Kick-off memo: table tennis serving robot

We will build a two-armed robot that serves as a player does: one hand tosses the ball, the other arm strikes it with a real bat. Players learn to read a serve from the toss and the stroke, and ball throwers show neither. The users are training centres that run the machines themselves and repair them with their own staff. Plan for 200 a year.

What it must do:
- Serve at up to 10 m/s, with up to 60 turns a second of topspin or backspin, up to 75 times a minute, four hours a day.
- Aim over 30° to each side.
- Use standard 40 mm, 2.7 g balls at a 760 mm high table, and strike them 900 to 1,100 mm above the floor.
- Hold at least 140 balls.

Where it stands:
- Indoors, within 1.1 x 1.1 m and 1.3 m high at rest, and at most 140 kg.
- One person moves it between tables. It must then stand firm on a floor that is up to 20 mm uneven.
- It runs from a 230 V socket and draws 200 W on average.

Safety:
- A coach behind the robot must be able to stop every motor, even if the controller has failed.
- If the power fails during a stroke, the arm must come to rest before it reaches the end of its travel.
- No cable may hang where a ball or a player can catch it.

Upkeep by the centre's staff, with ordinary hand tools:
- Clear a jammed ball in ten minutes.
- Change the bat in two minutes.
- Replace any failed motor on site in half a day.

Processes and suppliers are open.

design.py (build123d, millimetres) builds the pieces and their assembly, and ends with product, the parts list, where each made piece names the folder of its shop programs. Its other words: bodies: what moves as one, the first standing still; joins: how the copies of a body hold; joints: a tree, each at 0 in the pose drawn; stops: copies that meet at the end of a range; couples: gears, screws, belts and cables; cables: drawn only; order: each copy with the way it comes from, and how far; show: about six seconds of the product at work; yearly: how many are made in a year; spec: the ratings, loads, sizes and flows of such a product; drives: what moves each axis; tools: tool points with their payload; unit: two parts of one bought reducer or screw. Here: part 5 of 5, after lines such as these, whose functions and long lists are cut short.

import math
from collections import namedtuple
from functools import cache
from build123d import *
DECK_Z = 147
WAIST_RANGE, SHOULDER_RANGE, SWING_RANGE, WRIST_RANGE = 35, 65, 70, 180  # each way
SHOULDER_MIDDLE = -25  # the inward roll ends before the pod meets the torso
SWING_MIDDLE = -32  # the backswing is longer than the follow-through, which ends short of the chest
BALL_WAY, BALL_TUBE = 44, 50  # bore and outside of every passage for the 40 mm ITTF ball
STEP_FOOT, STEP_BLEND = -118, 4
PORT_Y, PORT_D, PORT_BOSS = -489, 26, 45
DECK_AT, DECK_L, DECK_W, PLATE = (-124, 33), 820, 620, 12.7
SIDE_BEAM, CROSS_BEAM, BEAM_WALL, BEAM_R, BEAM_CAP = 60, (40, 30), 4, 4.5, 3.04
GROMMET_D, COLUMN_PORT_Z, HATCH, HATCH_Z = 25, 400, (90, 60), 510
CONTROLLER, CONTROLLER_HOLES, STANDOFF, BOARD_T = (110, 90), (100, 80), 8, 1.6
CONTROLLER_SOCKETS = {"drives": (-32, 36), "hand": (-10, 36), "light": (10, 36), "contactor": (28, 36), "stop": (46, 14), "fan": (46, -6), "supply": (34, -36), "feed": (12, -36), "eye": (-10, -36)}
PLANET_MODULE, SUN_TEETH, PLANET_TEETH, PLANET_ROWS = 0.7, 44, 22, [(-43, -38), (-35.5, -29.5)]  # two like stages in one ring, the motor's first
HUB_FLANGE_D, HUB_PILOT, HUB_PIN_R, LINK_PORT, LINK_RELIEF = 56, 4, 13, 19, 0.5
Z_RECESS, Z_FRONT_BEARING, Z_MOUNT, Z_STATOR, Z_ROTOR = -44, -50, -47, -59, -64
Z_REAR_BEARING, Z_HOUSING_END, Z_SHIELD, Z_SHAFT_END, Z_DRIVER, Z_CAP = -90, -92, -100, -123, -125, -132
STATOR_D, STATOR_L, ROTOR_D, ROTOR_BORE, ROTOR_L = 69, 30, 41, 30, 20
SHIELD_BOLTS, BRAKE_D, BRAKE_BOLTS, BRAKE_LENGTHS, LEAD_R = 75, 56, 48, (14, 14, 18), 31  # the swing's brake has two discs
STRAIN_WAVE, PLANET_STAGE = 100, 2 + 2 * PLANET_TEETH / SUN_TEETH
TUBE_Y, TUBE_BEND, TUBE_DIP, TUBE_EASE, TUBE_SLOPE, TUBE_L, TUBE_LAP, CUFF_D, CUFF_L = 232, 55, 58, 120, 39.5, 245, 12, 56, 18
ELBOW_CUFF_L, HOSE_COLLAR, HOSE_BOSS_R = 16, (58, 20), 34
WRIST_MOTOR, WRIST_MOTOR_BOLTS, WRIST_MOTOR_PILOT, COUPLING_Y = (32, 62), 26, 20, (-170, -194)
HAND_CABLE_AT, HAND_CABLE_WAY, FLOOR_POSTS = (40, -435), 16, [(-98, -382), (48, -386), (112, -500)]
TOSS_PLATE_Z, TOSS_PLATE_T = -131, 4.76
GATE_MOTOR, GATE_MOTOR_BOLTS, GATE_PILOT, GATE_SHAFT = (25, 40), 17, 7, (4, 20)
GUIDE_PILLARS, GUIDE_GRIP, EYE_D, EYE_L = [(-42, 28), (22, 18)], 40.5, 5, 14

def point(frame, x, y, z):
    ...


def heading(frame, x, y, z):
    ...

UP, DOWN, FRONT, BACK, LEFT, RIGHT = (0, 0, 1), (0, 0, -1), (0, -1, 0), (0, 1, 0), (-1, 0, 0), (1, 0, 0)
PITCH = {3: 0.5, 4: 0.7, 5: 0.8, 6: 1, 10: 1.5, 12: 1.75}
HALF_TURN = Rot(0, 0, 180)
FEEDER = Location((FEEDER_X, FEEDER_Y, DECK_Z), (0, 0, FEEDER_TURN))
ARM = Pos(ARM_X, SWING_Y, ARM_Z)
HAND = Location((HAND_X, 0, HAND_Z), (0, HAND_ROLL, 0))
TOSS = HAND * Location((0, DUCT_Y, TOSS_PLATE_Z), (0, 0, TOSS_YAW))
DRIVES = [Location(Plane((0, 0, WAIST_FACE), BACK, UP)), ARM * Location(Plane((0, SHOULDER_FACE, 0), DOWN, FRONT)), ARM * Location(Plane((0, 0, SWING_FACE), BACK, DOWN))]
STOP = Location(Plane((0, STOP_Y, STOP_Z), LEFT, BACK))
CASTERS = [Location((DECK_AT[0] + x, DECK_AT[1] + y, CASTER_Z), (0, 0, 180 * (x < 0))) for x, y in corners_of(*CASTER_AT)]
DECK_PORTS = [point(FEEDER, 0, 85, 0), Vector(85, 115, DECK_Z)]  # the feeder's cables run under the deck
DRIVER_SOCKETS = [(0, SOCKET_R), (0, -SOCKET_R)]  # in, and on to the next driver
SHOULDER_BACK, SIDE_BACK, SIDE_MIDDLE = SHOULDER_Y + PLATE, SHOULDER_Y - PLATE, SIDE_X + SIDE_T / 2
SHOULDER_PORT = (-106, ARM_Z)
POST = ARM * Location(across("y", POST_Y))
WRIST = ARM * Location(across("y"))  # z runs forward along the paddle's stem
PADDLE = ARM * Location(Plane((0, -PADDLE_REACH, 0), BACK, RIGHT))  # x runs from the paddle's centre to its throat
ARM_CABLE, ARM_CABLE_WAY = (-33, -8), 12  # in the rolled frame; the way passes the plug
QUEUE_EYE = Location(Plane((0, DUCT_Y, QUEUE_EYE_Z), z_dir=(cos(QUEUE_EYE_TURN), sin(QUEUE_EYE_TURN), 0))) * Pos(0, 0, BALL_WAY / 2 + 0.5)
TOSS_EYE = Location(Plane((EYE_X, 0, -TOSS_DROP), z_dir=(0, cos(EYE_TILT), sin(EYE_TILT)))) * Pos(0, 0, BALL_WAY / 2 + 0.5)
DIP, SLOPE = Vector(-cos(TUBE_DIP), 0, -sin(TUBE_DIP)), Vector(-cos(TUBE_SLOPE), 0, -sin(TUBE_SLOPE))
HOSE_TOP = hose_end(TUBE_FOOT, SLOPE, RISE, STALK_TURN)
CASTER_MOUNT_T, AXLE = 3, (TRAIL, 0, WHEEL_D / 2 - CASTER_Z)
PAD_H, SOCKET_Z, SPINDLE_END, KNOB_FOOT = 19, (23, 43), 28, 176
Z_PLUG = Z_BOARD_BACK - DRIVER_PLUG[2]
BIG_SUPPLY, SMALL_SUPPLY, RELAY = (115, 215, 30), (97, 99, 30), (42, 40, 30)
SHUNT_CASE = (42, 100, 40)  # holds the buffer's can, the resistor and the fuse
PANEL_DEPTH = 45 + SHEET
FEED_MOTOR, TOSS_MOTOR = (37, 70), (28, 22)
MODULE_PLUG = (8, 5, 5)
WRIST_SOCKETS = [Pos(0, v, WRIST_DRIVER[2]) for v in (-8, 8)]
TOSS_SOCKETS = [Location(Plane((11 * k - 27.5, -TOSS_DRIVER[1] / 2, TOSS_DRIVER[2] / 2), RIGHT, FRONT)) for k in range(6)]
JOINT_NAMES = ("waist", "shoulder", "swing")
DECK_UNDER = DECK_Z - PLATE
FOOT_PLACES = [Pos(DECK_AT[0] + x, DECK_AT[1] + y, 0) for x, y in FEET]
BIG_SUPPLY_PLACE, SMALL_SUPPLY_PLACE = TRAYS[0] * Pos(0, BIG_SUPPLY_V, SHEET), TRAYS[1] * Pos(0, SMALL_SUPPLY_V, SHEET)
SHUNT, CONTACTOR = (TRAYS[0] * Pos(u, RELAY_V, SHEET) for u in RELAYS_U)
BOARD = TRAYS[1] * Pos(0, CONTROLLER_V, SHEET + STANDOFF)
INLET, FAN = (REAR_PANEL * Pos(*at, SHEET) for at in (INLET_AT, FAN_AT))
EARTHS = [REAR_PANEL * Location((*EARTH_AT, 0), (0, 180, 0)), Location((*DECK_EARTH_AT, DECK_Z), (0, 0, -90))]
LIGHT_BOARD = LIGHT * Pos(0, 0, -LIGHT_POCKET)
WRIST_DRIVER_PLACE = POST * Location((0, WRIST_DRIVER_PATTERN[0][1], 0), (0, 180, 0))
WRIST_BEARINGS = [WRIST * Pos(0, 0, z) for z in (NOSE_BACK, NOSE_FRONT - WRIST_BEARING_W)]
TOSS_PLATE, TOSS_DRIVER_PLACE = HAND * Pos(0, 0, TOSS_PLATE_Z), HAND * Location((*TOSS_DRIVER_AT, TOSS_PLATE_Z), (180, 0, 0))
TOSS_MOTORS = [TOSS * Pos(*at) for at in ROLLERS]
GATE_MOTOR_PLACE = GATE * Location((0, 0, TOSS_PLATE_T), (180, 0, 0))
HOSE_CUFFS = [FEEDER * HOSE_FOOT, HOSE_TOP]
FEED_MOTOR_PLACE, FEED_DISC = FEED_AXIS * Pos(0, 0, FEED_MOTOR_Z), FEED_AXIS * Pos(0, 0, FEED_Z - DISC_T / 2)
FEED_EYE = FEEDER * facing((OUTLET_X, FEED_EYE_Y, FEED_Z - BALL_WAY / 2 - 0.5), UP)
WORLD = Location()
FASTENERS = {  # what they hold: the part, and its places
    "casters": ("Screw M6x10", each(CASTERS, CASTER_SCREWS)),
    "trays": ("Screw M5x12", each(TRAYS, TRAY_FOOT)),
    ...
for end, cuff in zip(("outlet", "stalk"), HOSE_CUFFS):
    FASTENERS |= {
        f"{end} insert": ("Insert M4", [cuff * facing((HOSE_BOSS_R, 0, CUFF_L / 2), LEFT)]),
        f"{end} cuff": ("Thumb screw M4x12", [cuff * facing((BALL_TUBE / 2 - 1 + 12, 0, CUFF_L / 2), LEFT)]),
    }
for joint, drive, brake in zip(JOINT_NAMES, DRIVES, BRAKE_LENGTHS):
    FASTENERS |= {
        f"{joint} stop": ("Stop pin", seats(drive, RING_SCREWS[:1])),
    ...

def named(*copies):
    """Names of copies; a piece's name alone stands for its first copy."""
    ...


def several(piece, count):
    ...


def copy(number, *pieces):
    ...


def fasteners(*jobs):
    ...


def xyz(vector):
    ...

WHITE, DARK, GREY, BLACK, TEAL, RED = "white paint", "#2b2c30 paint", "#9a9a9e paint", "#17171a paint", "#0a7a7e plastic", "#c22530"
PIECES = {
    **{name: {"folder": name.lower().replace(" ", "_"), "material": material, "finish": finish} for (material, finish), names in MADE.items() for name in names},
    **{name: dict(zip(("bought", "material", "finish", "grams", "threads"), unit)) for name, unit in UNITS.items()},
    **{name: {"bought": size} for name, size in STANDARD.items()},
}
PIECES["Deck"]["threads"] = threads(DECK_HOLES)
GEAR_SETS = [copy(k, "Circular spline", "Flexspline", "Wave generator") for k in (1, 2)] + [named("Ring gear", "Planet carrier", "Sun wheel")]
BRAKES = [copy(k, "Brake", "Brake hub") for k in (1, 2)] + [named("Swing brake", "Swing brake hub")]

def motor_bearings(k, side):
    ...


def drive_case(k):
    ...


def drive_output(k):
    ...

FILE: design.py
def drive_rotor(k):
    return [*copy(k, "Rotor shaft", "Magnet rotor", "Encoder ring"), GEAR_SETS[k - 1][2], BRAKES[k - 1][1], *motor_bearings(k, "inner")]


ROLLER_NAMES, CORNERS = ("front roller", "rear roller"), range(1, 5)
BODIES = {
    "base": named("Deck"),
    "torso": [
        *drive_output(1), *drive_case(2), *several("Side plate", 2), *several("Arm bracket", 2), *several("Spar clamp", 2), *several("Toss motor", 2),
        *named("Turntable", "Shoulder plate", "Chest shell", "Breast cover", "Left flank", "Right flank", "Left cowl", "Right cowl", "Light board", "Light ring", "Badge", "Shoulder cover", "Stop button", "Stop contacts"),
        *named("Spar", "Upper arm shell", "Upper arm cover", "Ball arm shell", "Ball arm cap", "End cap", "Wrist block", "Hand step", "Ejector housing", "Ejector floor", "Visor frame", "Visor"),
        *named("Toss plate", "Small grommet", "Toss guide", "Toss tray", "Toss driver", "Gate motor", "Ball eye-1", "Ball eye-3", "Tube elbow", "Ball tube", "Tube stalk", "Hose cuff-2"),
        *fasteners("foot pins", "front pins", "back pins", "spar pin", "light inserts", "hand inserts", "floor inserts", "stalk insert"),
        *fasteners("side plates", "chest", "light board", "front bracket", "shoulder plate", "breast", "cowls", "shoulder cover", "spar clamps", "upper arm shell", "upper arm cover"),
        *fasteners("ball arm", "wrist block", "hand", "toss motors", "gate motor", "toss driver", "toss guide", "ejector floor", "tube elbow", "stalk", "stalk cuff"),
    ],
    "elbow": [*drive_output(2), *drive_case(3), *named("Yoke plate", "Yoke shelf", "Elbow cover", "Elbow crown", "Elbow skirt"), *fasteners("shelf", "shelf pins", "elbow cover", "skirt")],
    "forearm": [
        *drive_output(3), *several("Wrist bearing outer", 2), *named("Swing plate", "Swing post", "Wrist motor", "Wrist driver", "Wrist flange", "Wrist tube", "Wrist nose", "Forearm shell", "Forearm cap", "Forearm chin", "Pod"),
        *fasteners("post", "post pins", "wrist motor", "wrist driver", "wrist tube", "forearm", "pod"),
    ],
    "paddle": [
        *named("Wrist motor shaft", "Coupling", "Wrist shaft", "E-clip", "Wrist hub", "Paddle ferrule", "Ferrule pin", "Paddle blade"), *several("Wrist bearing inner", 2), *several("Paddle rubber", 2),
        *fasteners("motor coupling", "shaft coupling", "wrist hub", "paddle"),
    ],
    **{f"{joint} rotor": drive_rotor(k) for k, joint in enumerate(JOINT_NAMES, 1)},
    "swing carrier": named("First carrier"),
    **{roller: [*copy(k, "Toss motor shaft", "Toss roller"), f"Tyre-{2 * k - 1}", f"Tyre-{2 * k}", *fasteners(roller)] for k, roller in enumerate(ROLLER_NAMES, 1)},
    "gate": [*named("Gate motor shaft", "Gate wheel"), *fasteners("gate insert", "gate wheel")],
    "feed disc": [*named("Feed motor shaft", "Feed hub", "Feed disc", "Stirrer"), *fasteners("feed hub", "feed disc")],
    **{f"fork {k}": copy(k, "Caster fork") for k in CORNERS},
    **{f"wheel {k}": copy(k, "Caster wheel") for k in CORNERS},
    **{f"foot {k}": copy(k, "Knob screw", "Foot socket", "Foot pad") for k in CORNERS},
}


def joined(how, piece, *others):
    return [[*named(piece, other), how] for other in others]


# Metal is glued to metal with retaining compound. Set screws, and all screws in the joint drives and the striking arm, get thread locker
JOINS = [
    *joined("weld", "Deck", *several("Side beam", 2), *several("Cross beam", 4)),
    *[join for k in CORNERS for join in joined("weld", f"Side beam-{1 if k in (1, 4) else 2}", f"Beam cap-{k}")],
    *[join for k in CORNERS for join in joined("weld", f"Cross beam-{1 + k % 2}", f"Caster plate-{k}", f"Caster guard-{k}")],
    *joined("weld", "Column tube", "Column foot", "Column head"),
    *joined("press", "Deck", *several("Grommet", 2)), *joined("press", "Column tube", "Grommet-3"), *joined("press", "Toss plate", "Small grommet"),  # they hold by their ribs
    *joined("glue", "Pedestal front", "Shell block-1", "Mirrored shell block-1", "Front apron"),
    *joined("glue", "Pedestal back", "Shell block-2", "Mirrored shell block-2", "Back apron", "Panel shroud"),
    *joined("glue", "Front apron", "Apron recess"),
    *[join for k in (1, 2, 3) for join in (
        *joined("glue", f"Motor housing-{k}", f"Stator-{k}", motor_bearings(k, "outer")[0]), *joined("glue", f"End shield-{k}", motor_bearings(k, "outer")[1]),
        *joined("glue", f"Rotor shaft-{k}", *copy(k, "Magnet rotor", "Encoder ring"), BRAKES[k - 1][1], GEAR_SETS[k - 1][2]), *joined("press", f"Rotor shaft-{k}", *motor_bearings(k, "inner")),
        *joined("glue", f"Cable tube-{k}", *copy(k, "Output hub", "Output encoder ring")), *joined("press", f"Cable tube-{k}", f"Tube seal-{k}"), *joined("press", f"Motor housing-{k}", f"Shaft seal-{k}"),
        *joined("press", f"Output hub-{k}", *fasteners(f"{JOINT_NAMES[k - 1]} cup pins", f"{JOINT_NAMES[k - 1]} link pin")))],
    *joined("press", "Deck", *fasteners("column pins")), *joined("press", "Yoke shelf", *fasteners("shelf pins")), *joined("press", "Swing post", *fasteners("post pins")), *joined("press", "Arm bracket", *fasteners("spar pin")),
    *[[plate, pin, "press"] for job in ("foot pins", "front pins", "back pins") for plate, pin in zip(sorted(several("Side plate", 2) * (len(fasteners(job)) // 2)), fasteners(job))],
    *joined("glue", "Chest shell", *fasteners("light inserts")), *joined("glue", "Ejector housing", *fasteners("floor inserts")), *joined("glue", "Feeder front", *fasteners("feeder inserts")),
    *joined("glue", "Chest shell", "Left flank", "Right flank"), *joined("glue", "Light ring", "Badge"),  # the badge sticks on with tape and is prised off
    *joined("glue", "Wrist tube", "Wrist flange"), *joined("glue", "Wrist nose", "Wrist tube", *several("Wrist bearing outer", 2)), *joined("glue", "Wrist shaft", *several("Wrist bearing inner", 2)),
    *joined("press", "Paddle ferrule", "Ferrule pin"), *joined("glue", "Paddle blade", "Paddle ferrule", *several("Paddle rubber", 2)),
    *joined("glue", "Elbow cover", "Elbow crown"), *joined("glue", "Forearm shell", "Forearm cap", "Forearm chin"), *joined("glue", "Ball arm shell", "Ball arm cap", "End cap"),
    *[join for bracket, clamp in zip(several("Arm bracket", 2), several("Spar clamp", 2)) for join in joined("clamp", "Spar", bracket, clamp)],
    *joined("press", "Wrist block", *fasteners("hand inserts")), *joined("press", "Gate wheel", *fasteners("gate insert")),  # knurled and melted in
    *joined("press", "Tube stalk", *fasteners("stalk insert")), *joined("press", "Outlet elbow", *fasteners("outlet insert")),
    *joined("glue", "Visor frame", "Ejector housing", "Visor"), *joined("glue", "Toss guide", "Ball eye-1"), *joined("glue", "Hand step", "Ball eye-3"),
    *joined("press", "Toss roller-1", "Tyre-1", "Tyre-2"), *joined("press", "Toss roller-2", "Tyre-3", "Tyre-4"),  # stretched over the rims
    *joined("glue", "Tube elbow", "Ball tube"), *joined("glue", "Tube stalk", "Ball tube"),
    *joined("glue", "Feed tray", "Ball eye-2"), *joined("glue", "Feeder back", "Outlet elbow"), *joined("glue", "Bowl neck", "Feed lid", "Bowl"), *joined("glue", "Bowl", "Bowl rim"),
]


def joint_at(name, kind, carrier, body, frame, axis=UP, **more):
    return {"name": name, "type": kind, "on": carrier, "moves": body, "at": xyz(frame.position), "axis": xyz(heading(frame, *axis)), **more}


CARRIERS = ("base", "torso", "elbow")
FOOT_TURNS = [round(360 * rise / PITCH[12]) for rise in (DECK_Z - KNOB_FOOT, DECK_UNDER - SIDE_BEAM - SOCKET_Z[1])]  # down, it lifts the casters clear until the knob meets the deck; up, until the socket meets the beam
# Waist, shoulder and swing read their angles on the output encoders as soon as the power is on, and make no homing run; their stop pins lie a degree past each end of the range.
# The covers leave 25 degrees of inward roll through a whole stroke, and less at the end of the follow-through; rolled outward by 20 degrees or more, the arm has 20 to 45 degrees of backswing. The controller keeps within this
JOINTS = [
    joint_at("waist", "hinge", "base", "torso", DRIVES[0], range=[-WAIST_RANGE, WAIST_RANGE]),
    joint_at("shoulder", "hinge", "torso", "elbow", DRIVES[1], range=[SHOULDER_MIDDLE - SHOULDER_RANGE, SHOULDER_MIDDLE + SHOULDER_RANGE]),
    joint_at("swing", "hinge", "elbow", "forearm", DRIVES[2], DOWN, range=[SWING_MIDDLE - SWING_RANGE, SWING_MIDDLE + SWING_RANGE]),
    joint_at("wrist", "hinge", "forearm", "paddle", WRIST_BEARINGS[1], range=[-WRIST_RANGE, WRIST_RANGE]),
    *[joint_at(f"{joint} rotor", "hinge", carrier, f"{joint} rotor", drive * Pos(0, 0, Z_ROTOR)) for joint, carrier, drive in zip(JOINT_NAMES, CARRIERS, DRIVES)],
    joint_at("swing carrier", "hinge", "elbow", "swing carrier", DRIVES[2] * Pos(0, 0, PLANET_ROWS[0][1] + 1)),
    *[joint_at(roller, "hinge", "torso", roller, motor) for roller, motor in zip(ROLLER_NAMES, TOSS_MOTORS)],
    joint_at("gate", "hinge", "torso", "gate", GATE_MOTOR_PLACE, DOWN),
    joint_at("feed", "hinge", "base", "feed disc", FEED_MOTOR_PLACE),
    *[joint_at(f"swivel {k}", "hinge", "base", f"fork {k}", at * Pos(0, 0, -14)) for k, at in enumerate(CASTERS, 1)],
    *[joint_at(f"wheel {k}", "hinge", f"fork {k}", f"wheel {k}", at * Pos(AXLE), BACK) for k, at in enumerate(CASTERS, 1)],
    *[joint_at(f"foot {k}", "screw", "base", f"foot {k}", at * Pos(0, 0, DECK_Z), pitch=PITCH[12], range=FOOT_TURNS) for k, at in enumerate(FOOT_PLACES, 1)],
]


# ---- Order of assembly
def put(way, travel, *copies, frame=WORLD):
    return {"put": named(*copies), "from": xyz(heading(frame, *way)), "travel": travel}


def first(*copies):
    return {"put": named(*copies)}


def group(name, *steps):
    return {"group": name, "steps": list(steps)}


def fasten(*jobs):
    """One step for each job and direction."""
    steps = []
    for job in jobs:
        ways = [tuple(xyz(heading(at, *UP))) for at in FASTENERS[job][1]]
        steps += [put(way, 65, *[name for name, its in zip(fasteners(job), ways) if its == way]) for way in dict.fromkeys(ways)]
    return steps


def fasten_inside(job, lift, *ways):
    """Screws that stand in a half cover, and go in from its open side."""
    return {"put": fasteners(job), "path": [[0, 0, lift], *map(xyz, ways)]}


def drive_steps(k):
    """A joint drive is built on the bench."""
    joint, (gear_ring, gear_output, gear_input) = JOINT_NAMES[k - 1], GEAR_SETS[k - 1]
    (brake, brake_hub), bearings = BRAKES[k - 1], list(zip(motor_bearings(k, "outer"), motor_bearings(k, "inner")))

    def front(travel, *copies):
        return put(UP, travel, *copies, frame=DRIVES[k - 1])

    def rear(travel, *copies):
        return put(DOWN, travel, *copies, frame=DRIVES[k - 1])

    return group(
        f"{joint} drive", first(f"Gear housing-{k}"), front(30, *copy(k, "Fixed race", "Output race")), *fasten(f"{joint} race", f"{joint} stop"),
        group(f"{joint} output", first(f"Output hub-{k}"), *fasten(f"{joint} cup pins", f"{joint} link pin"), rear(35, f"Cable tube-{k}"), rear(110, gear_output), *fasten(f"{joint} cup"), rear(105, f"Tube seal-{k}")),
        rear(50, f"@{joint} output"), rear(105, gear_ring), *fasten(f"{joint} gear"), *[rear(105, "First carrier")] * (joint == "swing"),
        group(
            f"{joint} motor", first(f"Motor housing-{k}"), rear(50, *bearings[0]), rear(40, f"Stator-{k}"),
            group(f"{joint} rotor", first(f"Rotor shaft-{k}"), rear(60, f"Magnet rotor-{k}")), rear(60, f"@{joint} rotor"), front(20, f"Shaft seal-{k}"), front(20, gear_input), rear(40, *bearings[1]), rear(40, f"End shield-{k}"),
            *fasten(f"{joint} spacers"), rear(30, brake_hub), rear(30, brake), *fasten(f"{joint} brake"), rear(10, f"Encoder ring-{k}")),
        rear(100, f"@{joint} motor"), *fasten(f"{joint} case"), rear(10, f"Output encoder ring-{k}"), rear(20, f"Servo driver-{k}"), rear(50, f"Drive cap-{k}"), *fasten(f"{joint} cap"))


BASE_STEPS = [
    first("Deck"), put(DOWN, 30, *several("Side beam", 2)), put(DOWN, 70, *several("Cross beam", 4)), put(BACK, 10, "Beam cap-1", "Beam cap-2"), put(FRONT, 10, "Beam cap-3", "Beam cap-4"),
    put(DOWN, 40, *several("Caster plate", 4)), put(DOWN, 40, *several("Caster guard", 4)),
    put(UP, 20, *several("Feed post", 3)), *fasten("feed posts", "column pins", "back cover guides"),  # while the platform can still be turned over
    *[put(DOWN, 40, *copy(k, "Caster mount", "Caster fork", "Caster wheel")) for k in CORNERS], *fasten("casters"),
    put(UP, 130, *several("Knob screw", 4)), *[put(DOWN, 20, *copy(k, "Foot socket", "Foot pad")) for k in CORNERS], put(UP, 20, *several("Grommet", 2)),
    put(UP, 20, *several("Electrics tray", 2), "Rear panel"), *fasten("trays", "rear panel"), put(FRONT, 20, "Earth lug-1"), put(UP, 20, "Earth lug-2"), *fasten("earth"), put(BACK, 20, "Earth nut"),
    put(LEFT, 30, "Drive supply", "Contactor", "Shunt regulator"), put(RIGHT, 30, "Logic supply"), *fasten("big supply", "small supply", "relays", "board spacers"), put(RIGHT, 20, "Controller board"), *fasten("controller"),
    put(BACK, 55, "Mains inlet", "Fan"), *fasten("inlet", "fan"),
    group("column", first("Column foot"), put(UP, 20, "Column tube"), put(UP, 20, "Column head"), put(BACK, 20, "Grommet-3")), put(UP, 330, "@column"), *fasten("column"),
    group("waist", drive_steps(1), first("@waist drive"), put(DOWN, 110, "Waist plate"), *fasten("waist mount")), put(UP, 100, "@waist"), *fasten("waist plate"),
    put(UP, 220, "Waist collar"), *fasten("collar"),
]
TORSO_STEPS = [
    group(
        "frame", first("Turntable"),
        *[step for k in (1, 2) for step in (group(f"side {k}", first(f"Side plate-{k}"), put(DOWN, 20, *fasteners("foot pins")[2 * k - 2:2 * k])), put(UP, 20, f"@side {k}"))], *fasten("side plates")),
    put(UP, 20, "@frame"), *fasten("waist link"),
    group("chest", first("Chest shell"), *fasten("light inserts")), put(UP, 370, "@chest"), *fasten("chest", "front pins", "back pins"),
    group("front bracket", first("Arm bracket-1"), *fasten("spar pin")), put(FRONT, 80, "@front bracket"), *fasten("front bracket"), put(BACK, 50, "Arm bracket-2"), put(BACK, 50, "Shoulder plate"), *fasten("shoulder plate"),
    put(UP, 180, "Breast cover"), *fasten("breast"), put(BACK, 20, "Stop button"), {"put": named("Stop contacts"), "path": [[0, -88, 0], [100, 0, 0]]},  # through the side plate's window
    put(RIGHT, 90, "Left flank"), put(LEFT, 90, "Right flank"),
]
STRIKING_ARM_STEPS = [
    drive_steps(2), put(FRONT, 110, "@shoulder drive"), *fasten("shoulder mount"),
    group("yoke", first("Yoke shelf"), *fasten("shelf pins"), put(BACK, 20, "Yoke plate"), *fasten("shelf")), put(FRONT, 30, "@yoke"), *fasten("shoulder link"),
    drive_steps(3), put(DOWN, 110, "@swing drive"), *fasten("swing mount"), put(DOWN, 60, "Elbow skirt"), *fasten("skirt"), put(UP, 110, "Elbow cover"), *fasten("elbow cover"), put(UP, 20, "Elbow crown"),
    group(
        "forearm", first("Swing post"), *fasten("post pins"), put(BACK, 30, "Wrist motor", "Wrist motor shaft"), *fasten("wrist motor"), put(BACK, 20, "Wrist driver"), *fasten("wrist driver"),
        put(FRONT, 20, "Coupling"), *fasten("motor coupling"),
        group(
            "wrist", first("Wrist nose"), put(BACK, 10, *copy(1, "Wrist bearing outer", "Wrist bearing inner")), put(FRONT, 10, *copy(2, "Wrist bearing outer", "Wrist bearing inner")),
            group("stem", first("Wrist shaft"), put(RIGHT, 16, "E-clip", frame=WRIST * HALF_TURN)), put(BACK, 60, "@stem"), put(BACK, 140, "Wrist tube"), put(BACK, 30, "Wrist flange")),
        put(FRONT, 45, "@wrist"), *fasten("wrist tube", "shaft coupling"),
        put(FRONT, 20, "Wrist hub"), *fasten("wrist hub"), put(DOWN, 20, "Swing plate"), *fasten("post"),
        group("forearm cover", first("Forearm shell"), put(UP, 70, "Forearm cap"), put(DOWN, 50, "Forearm chin")), put(FRONT, 300, "@forearm cover"), *fasten("forearm")),
    put(DOWN, 160, "@forearm"), *fasten("swing link"), put(DOWN, 170, "Pod"), *fasten("pod"),
    put(BACK, 130, "Shoulder cover"), *fasten("shoulder cover"),
]
BALL_ARM_STEPS = [
    group(
        "ball arm", first("Spar"), group("wrist block", first("Wrist block"), *fasten("hand inserts")), put(FRONT, 30, "@wrist block"), *fasten("wrist block"),
        group("ball arm cover", first("Ball arm shell"), put(UP, 40, "Ball arm cap", frame=HAND)), put(BACK, 590, "@ball arm cover"), *fasten("ball arm"), put(FRONT, 30, "End cap"),
        group("step", first("Hand step"), put(UP, 16, "Ball eye-3", frame=HAND * QUEUE_EYE)), put(DOWN, 20, "@step", frame=HAND),
        group("ejector", first("Ejector housing"), *fasten("floor inserts")), put(DOWN, 20, "@ejector", frame=HAND),
        group(
            "tosser", first("Toss plate"), put(UP, 10, "Small grommet", frame=HAND),
            *[step for k, roller in enumerate(ROLLER_NAMES, 1) for step in (
                group(roller, first(*copy(k, "Toss motor", "Toss motor shaft")), group(f"tyred {roller}", first(f"Toss roller-{k}"), put(DOWN, 10, f"Tyre-{2 * k - 1}", frame=HAND), put(UP, 10, f"Tyre-{2 * k}", frame=HAND)), put(DOWN, 25, f"@tyred {roller}", frame=HAND), *fasten(roller)),
                put(DOWN, 20, f"@{roller}", frame=HAND))],
            *fasten("toss motors"), put(UP, 25, "Gate motor", "Gate motor shaft", frame=HAND), *fasten("gate motor"), put(DOWN, 20, "Toss driver", frame=HAND), *fasten("toss driver")),
        put(DOWN, 120, "@tosser", frame=HAND), *fasten("hand"),
        group("guide", first("Toss guide"), put(UP, 16, "Ball eye-1", frame=TOSS * TOSS_EYE)), put(DOWN, 70, "@guide", frame=HAND),
        group("gate", first("Gate wheel"), *fasten("gate insert")), put(DOWN, 70, "@gate", frame=HAND), *fasten("gate wheel"), put(DOWN, 40, "Toss tray", frame=HAND), *fasten("toss guide"),
        put(DOWN, 20, "Ejector floor", frame=HAND), *fasten("ejector floor"), put(FRONT, 60, "Visor frame"), put(FRONT, 60, "Visor")),
    put(UP, 50, "@ball arm"), put(UP, 40, *several("Spar clamp", 2)), *fasten("spar clamps"),
    group("tube", first("Tube stalk"), *fasten("stalk insert"), put(-SLOPE, 25, "Ball tube"), put(-SLOPE, 20, "Tube elbow")), put(BACK, 45, "@tube"), *fasten("stalk", "tube elbow"),
    put(DOWN, 90, "Upper arm shell"), *fasten("upper arm shell"), put(UP, 70, "Upper arm cover"), *fasten("upper arm cover"),
    put(UP, 200, "Left cowl", "Right cowl"), *fasten("cowls"),
]
FEEDER_STEPS = [
    group("chamber", first("Feed tray"), put(DOWN, 40, "Feed motor", "Feed motor shaft"), *fasten("feed motor"), put(UP, 30, "Feed hub"), *fasten("feed hub"), put(UP, 20, "Feed disc"), put(DOWN, 20, "Ball eye-2")), put(UP, 100, "@chamber"),
    put(UP, 20, "Feed lid"), *fasten("feed chamber"), group("bowl", first("Bowl neck"), put(UP, 20, "Bowl"), put(UP, 20, "Bowl rim")), put(UP, 30, "@bowl"), put(UP, 90, "Stirrer"), *fasten("feed disc"),
    group("feeder front", first("Feeder front"), *fasten("feeder inserts")), put(FRONT, 135, "@feeder front", frame=FEEDER), fasten_inside("feeder front", 35, heading(FEEDER, 0, 150, 0)),
    group("outlet", first("Outlet elbow"), *fasten("outlet insert"), put(FRONT, 30, "Feeder back", frame=FEEDER)), put(BACK, 135, "@outlet", frame=FEEDER), *fasten("feeder back"),
]
SERVICE_STEPS = [  # what comes off first for service goes on last
    put(FRONT, 20, "Light board"), put(FRONT, 20, "Light ring"), *fasten("light board"), put(FRONT, 20, "Badge"),
    group("front cover", first("Pedestal front"), put(BACK, 120, "Shell block-1", "Mirrored shell block-1"), put(FRONT, 220, "Front apron"), put(FRONT, 110, "Apron recess")), put(FRONT, 220, "@front cover"), fasten_inside("front cover", 15, (0, 180, 0), (0, 150, 90)),
    group("back cover", first("Pedestal back"), put(FRONT, 120, "Shell block-2", "Mirrored shell block-2"), put(FRONT, 60, "Panel shroud"), put(BACK, 220, "Back apron")), put(BACK, 220, "@back cover"), *fasten("back cover"),
    put(BACK, 180, "Lead cover"), *fasten("lead cover"),
    *[put(UP, 25, f"Hose cuff-{k}", frame=cuff) for k, cuff in enumerate(HOSE_CUFFS, 1)], *fasten("outlet cuff", "stalk cuff"),  # the hose goes in with its cuffs
]
PADDLE_STEPS = [
    group("paddle", first("Paddle blade"), put(RIGHT, 10, "Paddle rubber-1"), put(LEFT, 10, "Paddle rubber-2"), put(BACK, 25, "Paddle ferrule"), put(RIGHT, 35, "Ferrule pin")),
    put(FRONT, 20, "@paddle"), *fasten("paddle"),
]


# ---- Harness
def run(body, frame, *spots):
    return [(body, point(frame, *spot)) for spot in spots]


def cable(d, finish, *runs):
    """Each point takes its direction from its two neighbours."""
    stops = [stop for part in runs for stop in part]
    spots = [spot for _, spot in stops]
    legs = [b - a for a, b in zip(spots, spots[1:])]
    ways = [legs[0], *[a / a.length ** 2 + b / b.length ** 2 for a, b in zip(legs, legs[1:])], legs[-1]]
    return {"d": d, "finish": finish, "through": [[body, xyz(spot), xyz(way.normalized())] for (body, spot), way in zip(stops, ways)]}


def twin(apart, *runs):
    """Two single wires, side by side."""
    return [cable(1.4, finish, *[[(body, spot + Vector(apart) * side) for body, spot in part] for part in runs]) for side, finish in ((0.75, "red rubber"), (-0.75, "black rubber"))]


def from_controller(socket, out):
    """Straight up from a socket of the controller board."""
    u, v = CONTROLLER_SOCKETS[socket]
    return run("base", BOARD, (u, v, BOARD_T), (u, v, out - 12), (u + 12, v, out))


def through_column_port(x, z):
    return run("base", Pos(x, 0, COLUMN_PORT_Z + z), (45, 98, 0), (0, 72, 0), (0, 50, 0))


def up_the_waist(x, y):
    """Along the cable tube, where it twists."""
    return run("base", DRIVES[0], (x, y, -165), (x, y, Z_CAP), (x, y, Z_DRIVER + 8)) + run("torso", DRIVES[0], (x, y, HUB_PILOT), (x, y, 25))


def through_waist(x, y):
    return run("base", DRIVES[0], (x + 10, y, -250), (x, y, -195)) + up_the_waist(x, y)


def at_plug(k, socket, x=0, length=4):
    """Straight out of one of a joint driver's plugs."""
    u, v = DRIVER_SOCKETS[socket]
    return run(CARRIERS[k], DRIVES[k], (u + x, v, Z_PLUG), (u + x, v, Z_PLUG - length))


def at_module(body, socket):
    return run(body, socket, (0, 0, MODULE_PLUG[2]), (0, 0, MODULE_PLUG[2] + 3))


def at_toss_driver(k):
    return at_module("torso", TOSS_DRIVER_PLACE * TOSS_SOCKETS[k])


def through_toss_plate(x, y):
    return run("torso", HAND * Pos(*HAND_CABLE_AT), (x, y, STEP_FOOT + 2), (x, y, TOSS_PLATE_Z + 2))


def under_deck(side):
    feeder, pedestal = (Pos(port + Vector(side, 0, 0)) for port in DECK_PORTS)
    return run("base", pedestal, (10, -10, 70), (0, 0, 20), (0, 0, -PLATE), (-25, 0, -34)) + run("base", feeder, (25, -5, -34), (0, 0, -PLATE), (0, 0, 20))


LEAD, THIN = "black rubber", "grey rubber"
CABLES = [  # threaded with their far plugs, 10 across, ahead, and tied to the frame at both ends of each free run; the ties aren't drawn
    cable(6, LEAD, run("base", INLET, (7, -8, -PANEL_DEPTH), (7, -8, -54), (15, -12, -72), (38, -22, -80)), run("base", BIG_SUPPLY_PLACE, (-92, -60, -5), (-76, -84, 15), (-BIG_SUPPLY[0] / 2, -90, 15))),
    cable(6, LEAD, run("base", INLET, (-7, -8, -PANEL_DEPTH), (-7, -8, -54), (-14, -12, -71), (-38, -27, -80)), run("base", SMALL_SUPPLY_PLACE, (98, -5, -25), (72, -30, 15), (SMALL_SUPPLY[0] / 2, -35, 15))),
    cable(3, "#b5c21e rubber", run("base", INLET, (0, -18, -PANEL_DEPTH), (2, -20, -54), (2, -40, -70)), run("base", EARTHS[0], (-1, 9, 44), (1, 22, 33), (1, 34, 19), (1, 28, 5), (0, 17, 2))),
    cable(3, "#b5c21e rubber", run("base", INLET, (-3.5, -18, -PANEL_DEPTH), (-3.5, -18, -54), (-10, -45, -68)), run("base", EARTHS[1], (12, 48, 40), (2, 36, 8), (0, 25, 2.5), (0, 17, 2))),
    cable(6, "red rubber", run("base", BIG_SUPPLY_PLACE, (-BIG_SUPPLY[0] / 2, 90, 15), (-68, 90, 15)), run("base", SHUNT, (-58, -22, 16), (-36, 8, 18), (-SHUNT_CASE[0] / 2, 8, 18))),
    cable(6, "red rubber", run("base", SHUNT, (SHUNT_CASE[0] / 2, 47, 15), (29, 47, 15), (42, 41, 15)), run("base", CONTACTOR, (-18, 26, 15), (-18, RELAY[1] / 2, 15))),
    cable(6, "red rubber", run("base", CONTACTOR, (6, RELAY[1] / 2, 15), (6, 32, 15), (0, 54, -8), (-50, 30, -32)), run("base", WORLD, (-70, 80, 425)), run("base", Pos(-5, 0, COLUMN_PORT_Z - 4), (-25, 96, 4), (0, 72, 0), (0, 50, 0), (-8, 22, 30)),
          at_plug(0, 0, -2.5, 40)[::-1]),
    cable(4, THIN, from_controller("drives", 34), run("base", BOARD, (85, 30, 20)), through_column_port(5, -4), run("base", WORLD, (-4, 30, 425)), at_plug(0, 0, 3.5, 40)[::-1]),
    cable(4, THIN, run("base", SMALL_SUPPLY_PLACE, (34, SMALL_SUPPLY[1] / 2, 20), (34, 56, 23), (34, 66, 36), (34, 76, 43)), run("base", BOARD * Pos(*CONTROLLER_SOCKETS["supply"]), (0, -4, 34), (0, 5, 20), (0, 0, BOARD_T))),
    cable(3.5, THIN, from_controller("stop", 24), run("base", BOARD, (88, 22, 5)), through_column_port(0, 0), through_waist(-0.2, 4.6), run("torso", WORLD, (-4, 10, 850)), run("torso", STOP, (0, -8, -90), (0, 0, -60), (0, 0, -PANEL_DEPTH))),
    cable(4, THIN, from_controller("contactor", 24), run("base", BOARD, (80, 50, 5)), run("base", WORLD, (0, 90, 450), (-110, 80, 445)), run("base", CONTACTOR, (-106, 22, 36), (-68, 12, 53), (-18, 0, 52), (-3, 0, 42), (0, 0, RELAY[2]))),
    *twin(UP, from_controller("fan", 24), run("base", BOARD, (90, -20, 5)), run("base", FAN, (-25, 0, -35), (-3.5, 0, -12), (-3.5, 0, 0))),
    cable(4, LEAD, from_controller("feed", 40), run("base", BOARD, (80, -60, 25)), under_deck(3), run("base", FEED_MOTOR_PLACE, (0, 20, -105), (0, 0, -82), (0, 0, -FEED_MOTOR[1]))),
    cable(2.5, THIN, from_controller("eye", 46), run("base", BOARD, (76, -70, 32)), under_deck(-3), run("base", FEED_EYE, (0, 0, 40), (0, 0, EYE_L))),
    cable(4, THIN, from_controller("light", 24), run("base", BOARD, (80, 42, 12)), through_column_port(-3, 6), through_waist(3.4, 2.4), run("torso", LIGHT_BOARD, (0, -25, -65), (0, 0, -25), (0, 0, 0))),
    cable(
        4, LEAD, from_controller("hand", 29), run("base", BOARD, (83, 36, 16)), through_column_port(4, 4), through_waist(3.2, -2.4),
        run("torso", WORLD, (14, 10, 930), (43, 15, 985), (100, 15, 1030), (150, 15, 1045), (215, 10, 1052), (248, -10, 1084), (255, -41, 1092)),
        run("torso", HAND * Pos(ARM_CABLE[0], 0, ARM_CABLE[1]), (0, -120, 0), (0, -170, 0), (16, -270, 32), (60, -370, 26)),
        run("torso", HAND * Pos(*HAND_CABLE_AT), (-6, 17, -15), (-8, 2, -45), (-3, 2, -76)), through_toss_plate(-2.5, 2), run("torso", HAND * Pos(*HAND_CABLE_AT), (-2, -14, TOSS_PLATE_Z - 13)), at_toss_driver(1)[::-1]),
    cable(
        5, LEAD, at_plug(0, 1, 0, 30), run("base", DRIVES[0], (0, -30, -199), (-2, -25, -218), (-6, -11, -224), (-10, 6, -210), (-9, 4, -189)), up_the_waist(-3.6, 0), run("torso", WORLD, (0, -4, 740), (-12, 18, 930), (-43, 28, 985), (-90, 48, 1010)),
        run("torso", Pos(SHOULDER_PORT[0], SHOULDER_BACK, SHOULDER_PORT[1]), (2, -28, 0), (2, -8, 0), (-14, 8, 0), (-45, 24, 0)), run("torso", DRIVES[1], (-2, 68, -145), (0, 45, -160), (1, 28, -153)), at_plug(1, 0, 0, 2)[::-1]),
    # A loop under the shoulder cover and a bow in the pod's tail give these two leads 500 mm each to twist in: 140 degrees a metre each way
    cable(
        5, LEAD, at_plug(1, 1, 0, 2), run("torso", DRIVES[1], (-5, -24, -156), (-15, -24, -161), (-37, -17, -156), (-45, 6, -147), (-30, 32, -140), (0, 44, -139), (28, 36, -143), (37, 18, -154), (21, 1, -159), (6, 0, -152), (0, 0, -139), (0, 0, -120)),
        run("elbow", DRIVES[1], (-1, 0, -19), (4, 0, 1)), run("elbow", ARM, (0, 53, 1), (0, 46.5, 12), (3, 45, 36), (14, 28, 57), (23, 6, 53)), at_plug(2, 0, 0, 2)[::-1]),
    cable(
        4, LEAD, at_plug(2, 1, 0, 2), run("elbow", ARM, (-23, 6, 53), (-12, 13, 58), (0, 11, 55), (6, 3, 46), (0, 0, 20)),
        run("forearm", ARM, (0, 0, -100), (0, 0, -118), (-5, 4, -130), (-18, 20, -135), (-14, 45, -135), (14, 45, -135), (30, 20, -135), (22, -30, -135), (2, -70, -133), (0, -100, -126), (0, -118, -108)),
        run("forearm", WRIST_DRIVER_PLACE, (0, -20, 33)), at_module("forearm", WRIST_DRIVER_PLACE * WRIST_SOCKETS[0])[::-1]),
    cable(4, THIN, at_module("forearm", WRIST_DRIVER_PLACE * WRIST_SOCKETS[1]), run("forearm", WRIST_DRIVER_PLACE, (0, 14, 44)), run("forearm", POST, (0, -24, -52), (0, 1 - WRIST_MOTOR[0] / 2, -52))),
    *[cable(4, "red rubber", run(carrier, drive, (-LEAD_R, 0, Z_STATOR - STATOR_L), (-LEAD_R, 0, Z_DRIVER))) for carrier, drive in zip(CARRIERS, DRIVES)],
    *[wire for carrier, drive, brake in zip(CARRIERS, DRIVES, BRAKE_LENGTHS) for wire in twin(heading(drive, *RIGHT), run(carrier, drive, (0, -26, Z_SHIELD - brake), (0, -26, Z_DRIVER)))],
    cable(4, THIN, at_toss_driver(0), run("torso", HAND, (24, -463, -138), (4, -462, -145), (-29, -477, -140)), run("torso", TOSS_MOTORS[0], (22, 0, -8), (TOSS_MOTOR[0] / 2, 0, -8))),
    cable(4, THIN, at_toss_driver(4), run("torso", HAND, (72, -445, -142), (55, -408, -145), (20, -398, -143), (-30, -398, -141)), run("torso", TOSS_MOTORS[1], (22, 0, -8), (TOSS_MOTOR[0] / 2, 0, -8))),
    cable(4, THIN, at_toss_driver(2), run("torso", HAND, (45, -446, -141)), through_toss_plate(3, -0.5)[::-1], run("torso", HAND, (46, -446, -102), (46, -472, -97), (26, -488, -95), (GATE_MOTOR[0] / 2 - 1, PORT_Y, -95))),
    cable(2, THIN, at_toss_driver(3), run("torso", HAND, (50, -456, -149), (41, -443, -140)), through_toss_plate(-1, -3.5)[::-1], run("torso", HAND, (42, -446, -99), (42, -462, -90)), run("torso", HAND * QUEUE_EYE, (0, 0, EYE_L + 6), (0, 0, EYE_L))),
    cable(2, THIN, at_toss_driver(5), run("torso", HAND, (82, -445, -148), (58, -403, -152), (20, -392, -150)), run("torso", TOSS, (-60, 58, -12), (-88, 55, -8)), run("torso", TOSS * TOSS_EYE, (0, 0, EYE_L + 6), (0, 0, EYE_L))),
    # The ball hose is smooth-bore urethane, 44 x 50, kept round by a steel helix and made for bends of 75. It swivels in its cuffs, and bows at
    # 150, or a little more, over the waist's whole range. It stands here among the cables
    cable(BALL_TUBE, TEAL, run("base", HOSE_CUFFS[0], (0, 0, CUFF_L + 3), (0, 0, CUFF_L + HOSE_COLLAR[1])), run("base", WORLD, (-285, 351, 524), (-297, 343, 642), (-244, 295, 736), (-141, 248, 775)), run("torso", HOSE_TOP, (0, 0, CUFF_L + HOSE_COLLAR[1]), (0, 0, CUFF_L + 3))),
]

product = {
    "name": "Two-armed table tennis serving robot",
    "yearly": 200,
    "pieces": PIECES,
    "bodies": BODIES,
    "joins": JOINS,
    "joints": JOINTS,

    "couples": [
        *[{"follows": f"{joint} rotor", "drive": joint, "ratio": -STRAIN_WAVE, "between": [gears[2], gears[1]], "unit": True} for joint, gears in zip(JOINT_NAMES[:2], GEAR_SETS)],
        {"follows": "swing carrier", "drive": "swing", "ratio": -PLANET_STAGE, "between": named("First carrier", "Planet carrier"), "unit": True},
        {"follows": "swing rotor", "drive": "swing carrier", "ratio": PLANET_STAGE, "between": named("Sun wheel", "First carrier"), "unit": True},
    ],
    "stops": [{"joint": f"foot {k}", "at": at, "between": pair} for k in CORNERS for at, pair in zip(FOOT_TURNS, ([f"Knob screw-{k}", "Deck-1"], [f"Foot socket-{k}", f"Side beam-{1 if k > 2 else 2}"]))],
    "drives": [  # waist and shoulder are limited by their drivers; a flexspline's screws and its two diamond pins share the torque of a braked stop
        {"joint": "waist", "by": copy(1, "Stator", "Magnet rotor"), "rated": 40, "peak": 65, "speed": 120, "brake": True},
        {"joint": "shoulder", "by": copy(2, "Stator", "Magnet rotor"), "rated": 40, "peak": 65, "speed": 180, "brake": True},
        {"joint": "swing", "by": copy(3, "Stator", "Magnet rotor"), "rated": 10, "peak": 25, "speed": 1500, "brake": True},
        {"joint": "wrist", "by": named("Wrist motor", "Wrist motor shaft"), "rated": 1.5, "peak": 3, "speed": 360},
        {"joint": "feed", "by": named("Feed motor", "Feed motor shaft"), "rated": 1.5, "peak": 3, "speed": 180},
        *[{"joint": roller, "by": copy(k, "Toss motor", "Toss motor shaft"), "rated": 0.03, "peak": 0.08, "speed": 15000} for k, roller in enumerate(ROLLER_NAMES, 1)],
        {"joint": "gate", "by": named("Gate motor", "Gate motor shaft"), "rated": 0.3, "peak": 0.6, "speed": 600},
    ],
    "tools": [{"on": "Paddle blade-1", "at": xyz(PADDLE.position), "payload_kg": 0.2}],
    # A serve, 85 a minute at most
    #   The disc pushes the queue up the hose and along the spar until the eye in the hand sees three balls standing on the gate wheel; the feeder's eye counts them.
    #   A quarter turn of the wheel pushes one ball into the rollers, which toss it at about 3 m/s; the eye at the mouth times the stroke.
    #   A lofted ball is struck at swing 0; a flat one 15 degrees earlier, so that it passes in front of the visor.
    #   If the power fails at the strike, the swing brake closes within 14 degrees and its 27 N m stop the arm in 23 more, short of the pin at 39.
    # Rails and signals
    #   230 V, 4 A fuse: inlet module to both supplies; its earth goes to a lug on the rear panel and to another on the deck.
    #   48 V, 7.3 A (11 A for a second; the buffer adds the rest of a stroke's 13 A): drive supply, shunt regulator with buffer and fuse, contactor, waist driver; on from
    #     driver to driver through the hollow shafts to the shoulder, swing and wrist drivers, with CAN and the enable line in the same cable. The buffer stays charged ahead of the contactor.
    #   Each joint driver feeds its stator (three phases) and its brake, and reads the rotor's and the output's encoder ring with its own two heads.
    #   The wrist driver feeds the wrist gear motor and reads its encoder through one cable.
    #   24 V, 3.2 A: logic supply to the controller board, and from there to the fan, the feeder's eye and the light board.
    #   24 V behind the controller's stop relay: the feed motor and the toss driver; that one runs both roller motors and the gate motor, and reads the hand's two eyes.
    #   One contact of the stop button lies in series with the contactor's coil; the other feeds the joint drivers' enable line and the stop relay.
    #     So it cuts all eight drives without the processor, and the brakes close. The controller reads the contactor's mirror contact, and won't start on a welded one.
    "cables": CABLES,
    "order": [*BASE_STEPS, *FEEDER_STEPS, *TORSO_STEPS, *STRIKING_ARM_STEPS, *BALL_ARM_STEPS, *SERVICE_STEPS, *PADDLE_STEPS],
    "show": [
        {"light": True, "move": {"waist": 22, "shoulder": 24, "swing": -70, "wrist": -30, "feed": 90}, "seconds": 1.3},
        {"move": {"gate": 90, "front roller": 720, "rear roller": -720}, "seconds": 0.3, "steady": True},
        {"move": {"swing": 12}, "seconds": 0.35},
        {"move": {"waist": -22, "shoulder": -28, "swing": -35, "wrist": 53, "feed": 180}, "seconds": 1.7},
        {"move": {"gate": 180, "front roller": 1440, "rear roller": -1440}, "seconds": 0.3, "steady": True},
        {"move": {"swing": 20}, "seconds": 0.3},
        {"move": {"waist": 0, "shoulder": 0, "swing": 0, "wrist": 0, "feed": 270}, "seconds": 1.4},
    ],
    "spec": {"grams": 127000, "size": [924.5, 963.2, 1145], "volts": 230, "watts": 200},
}
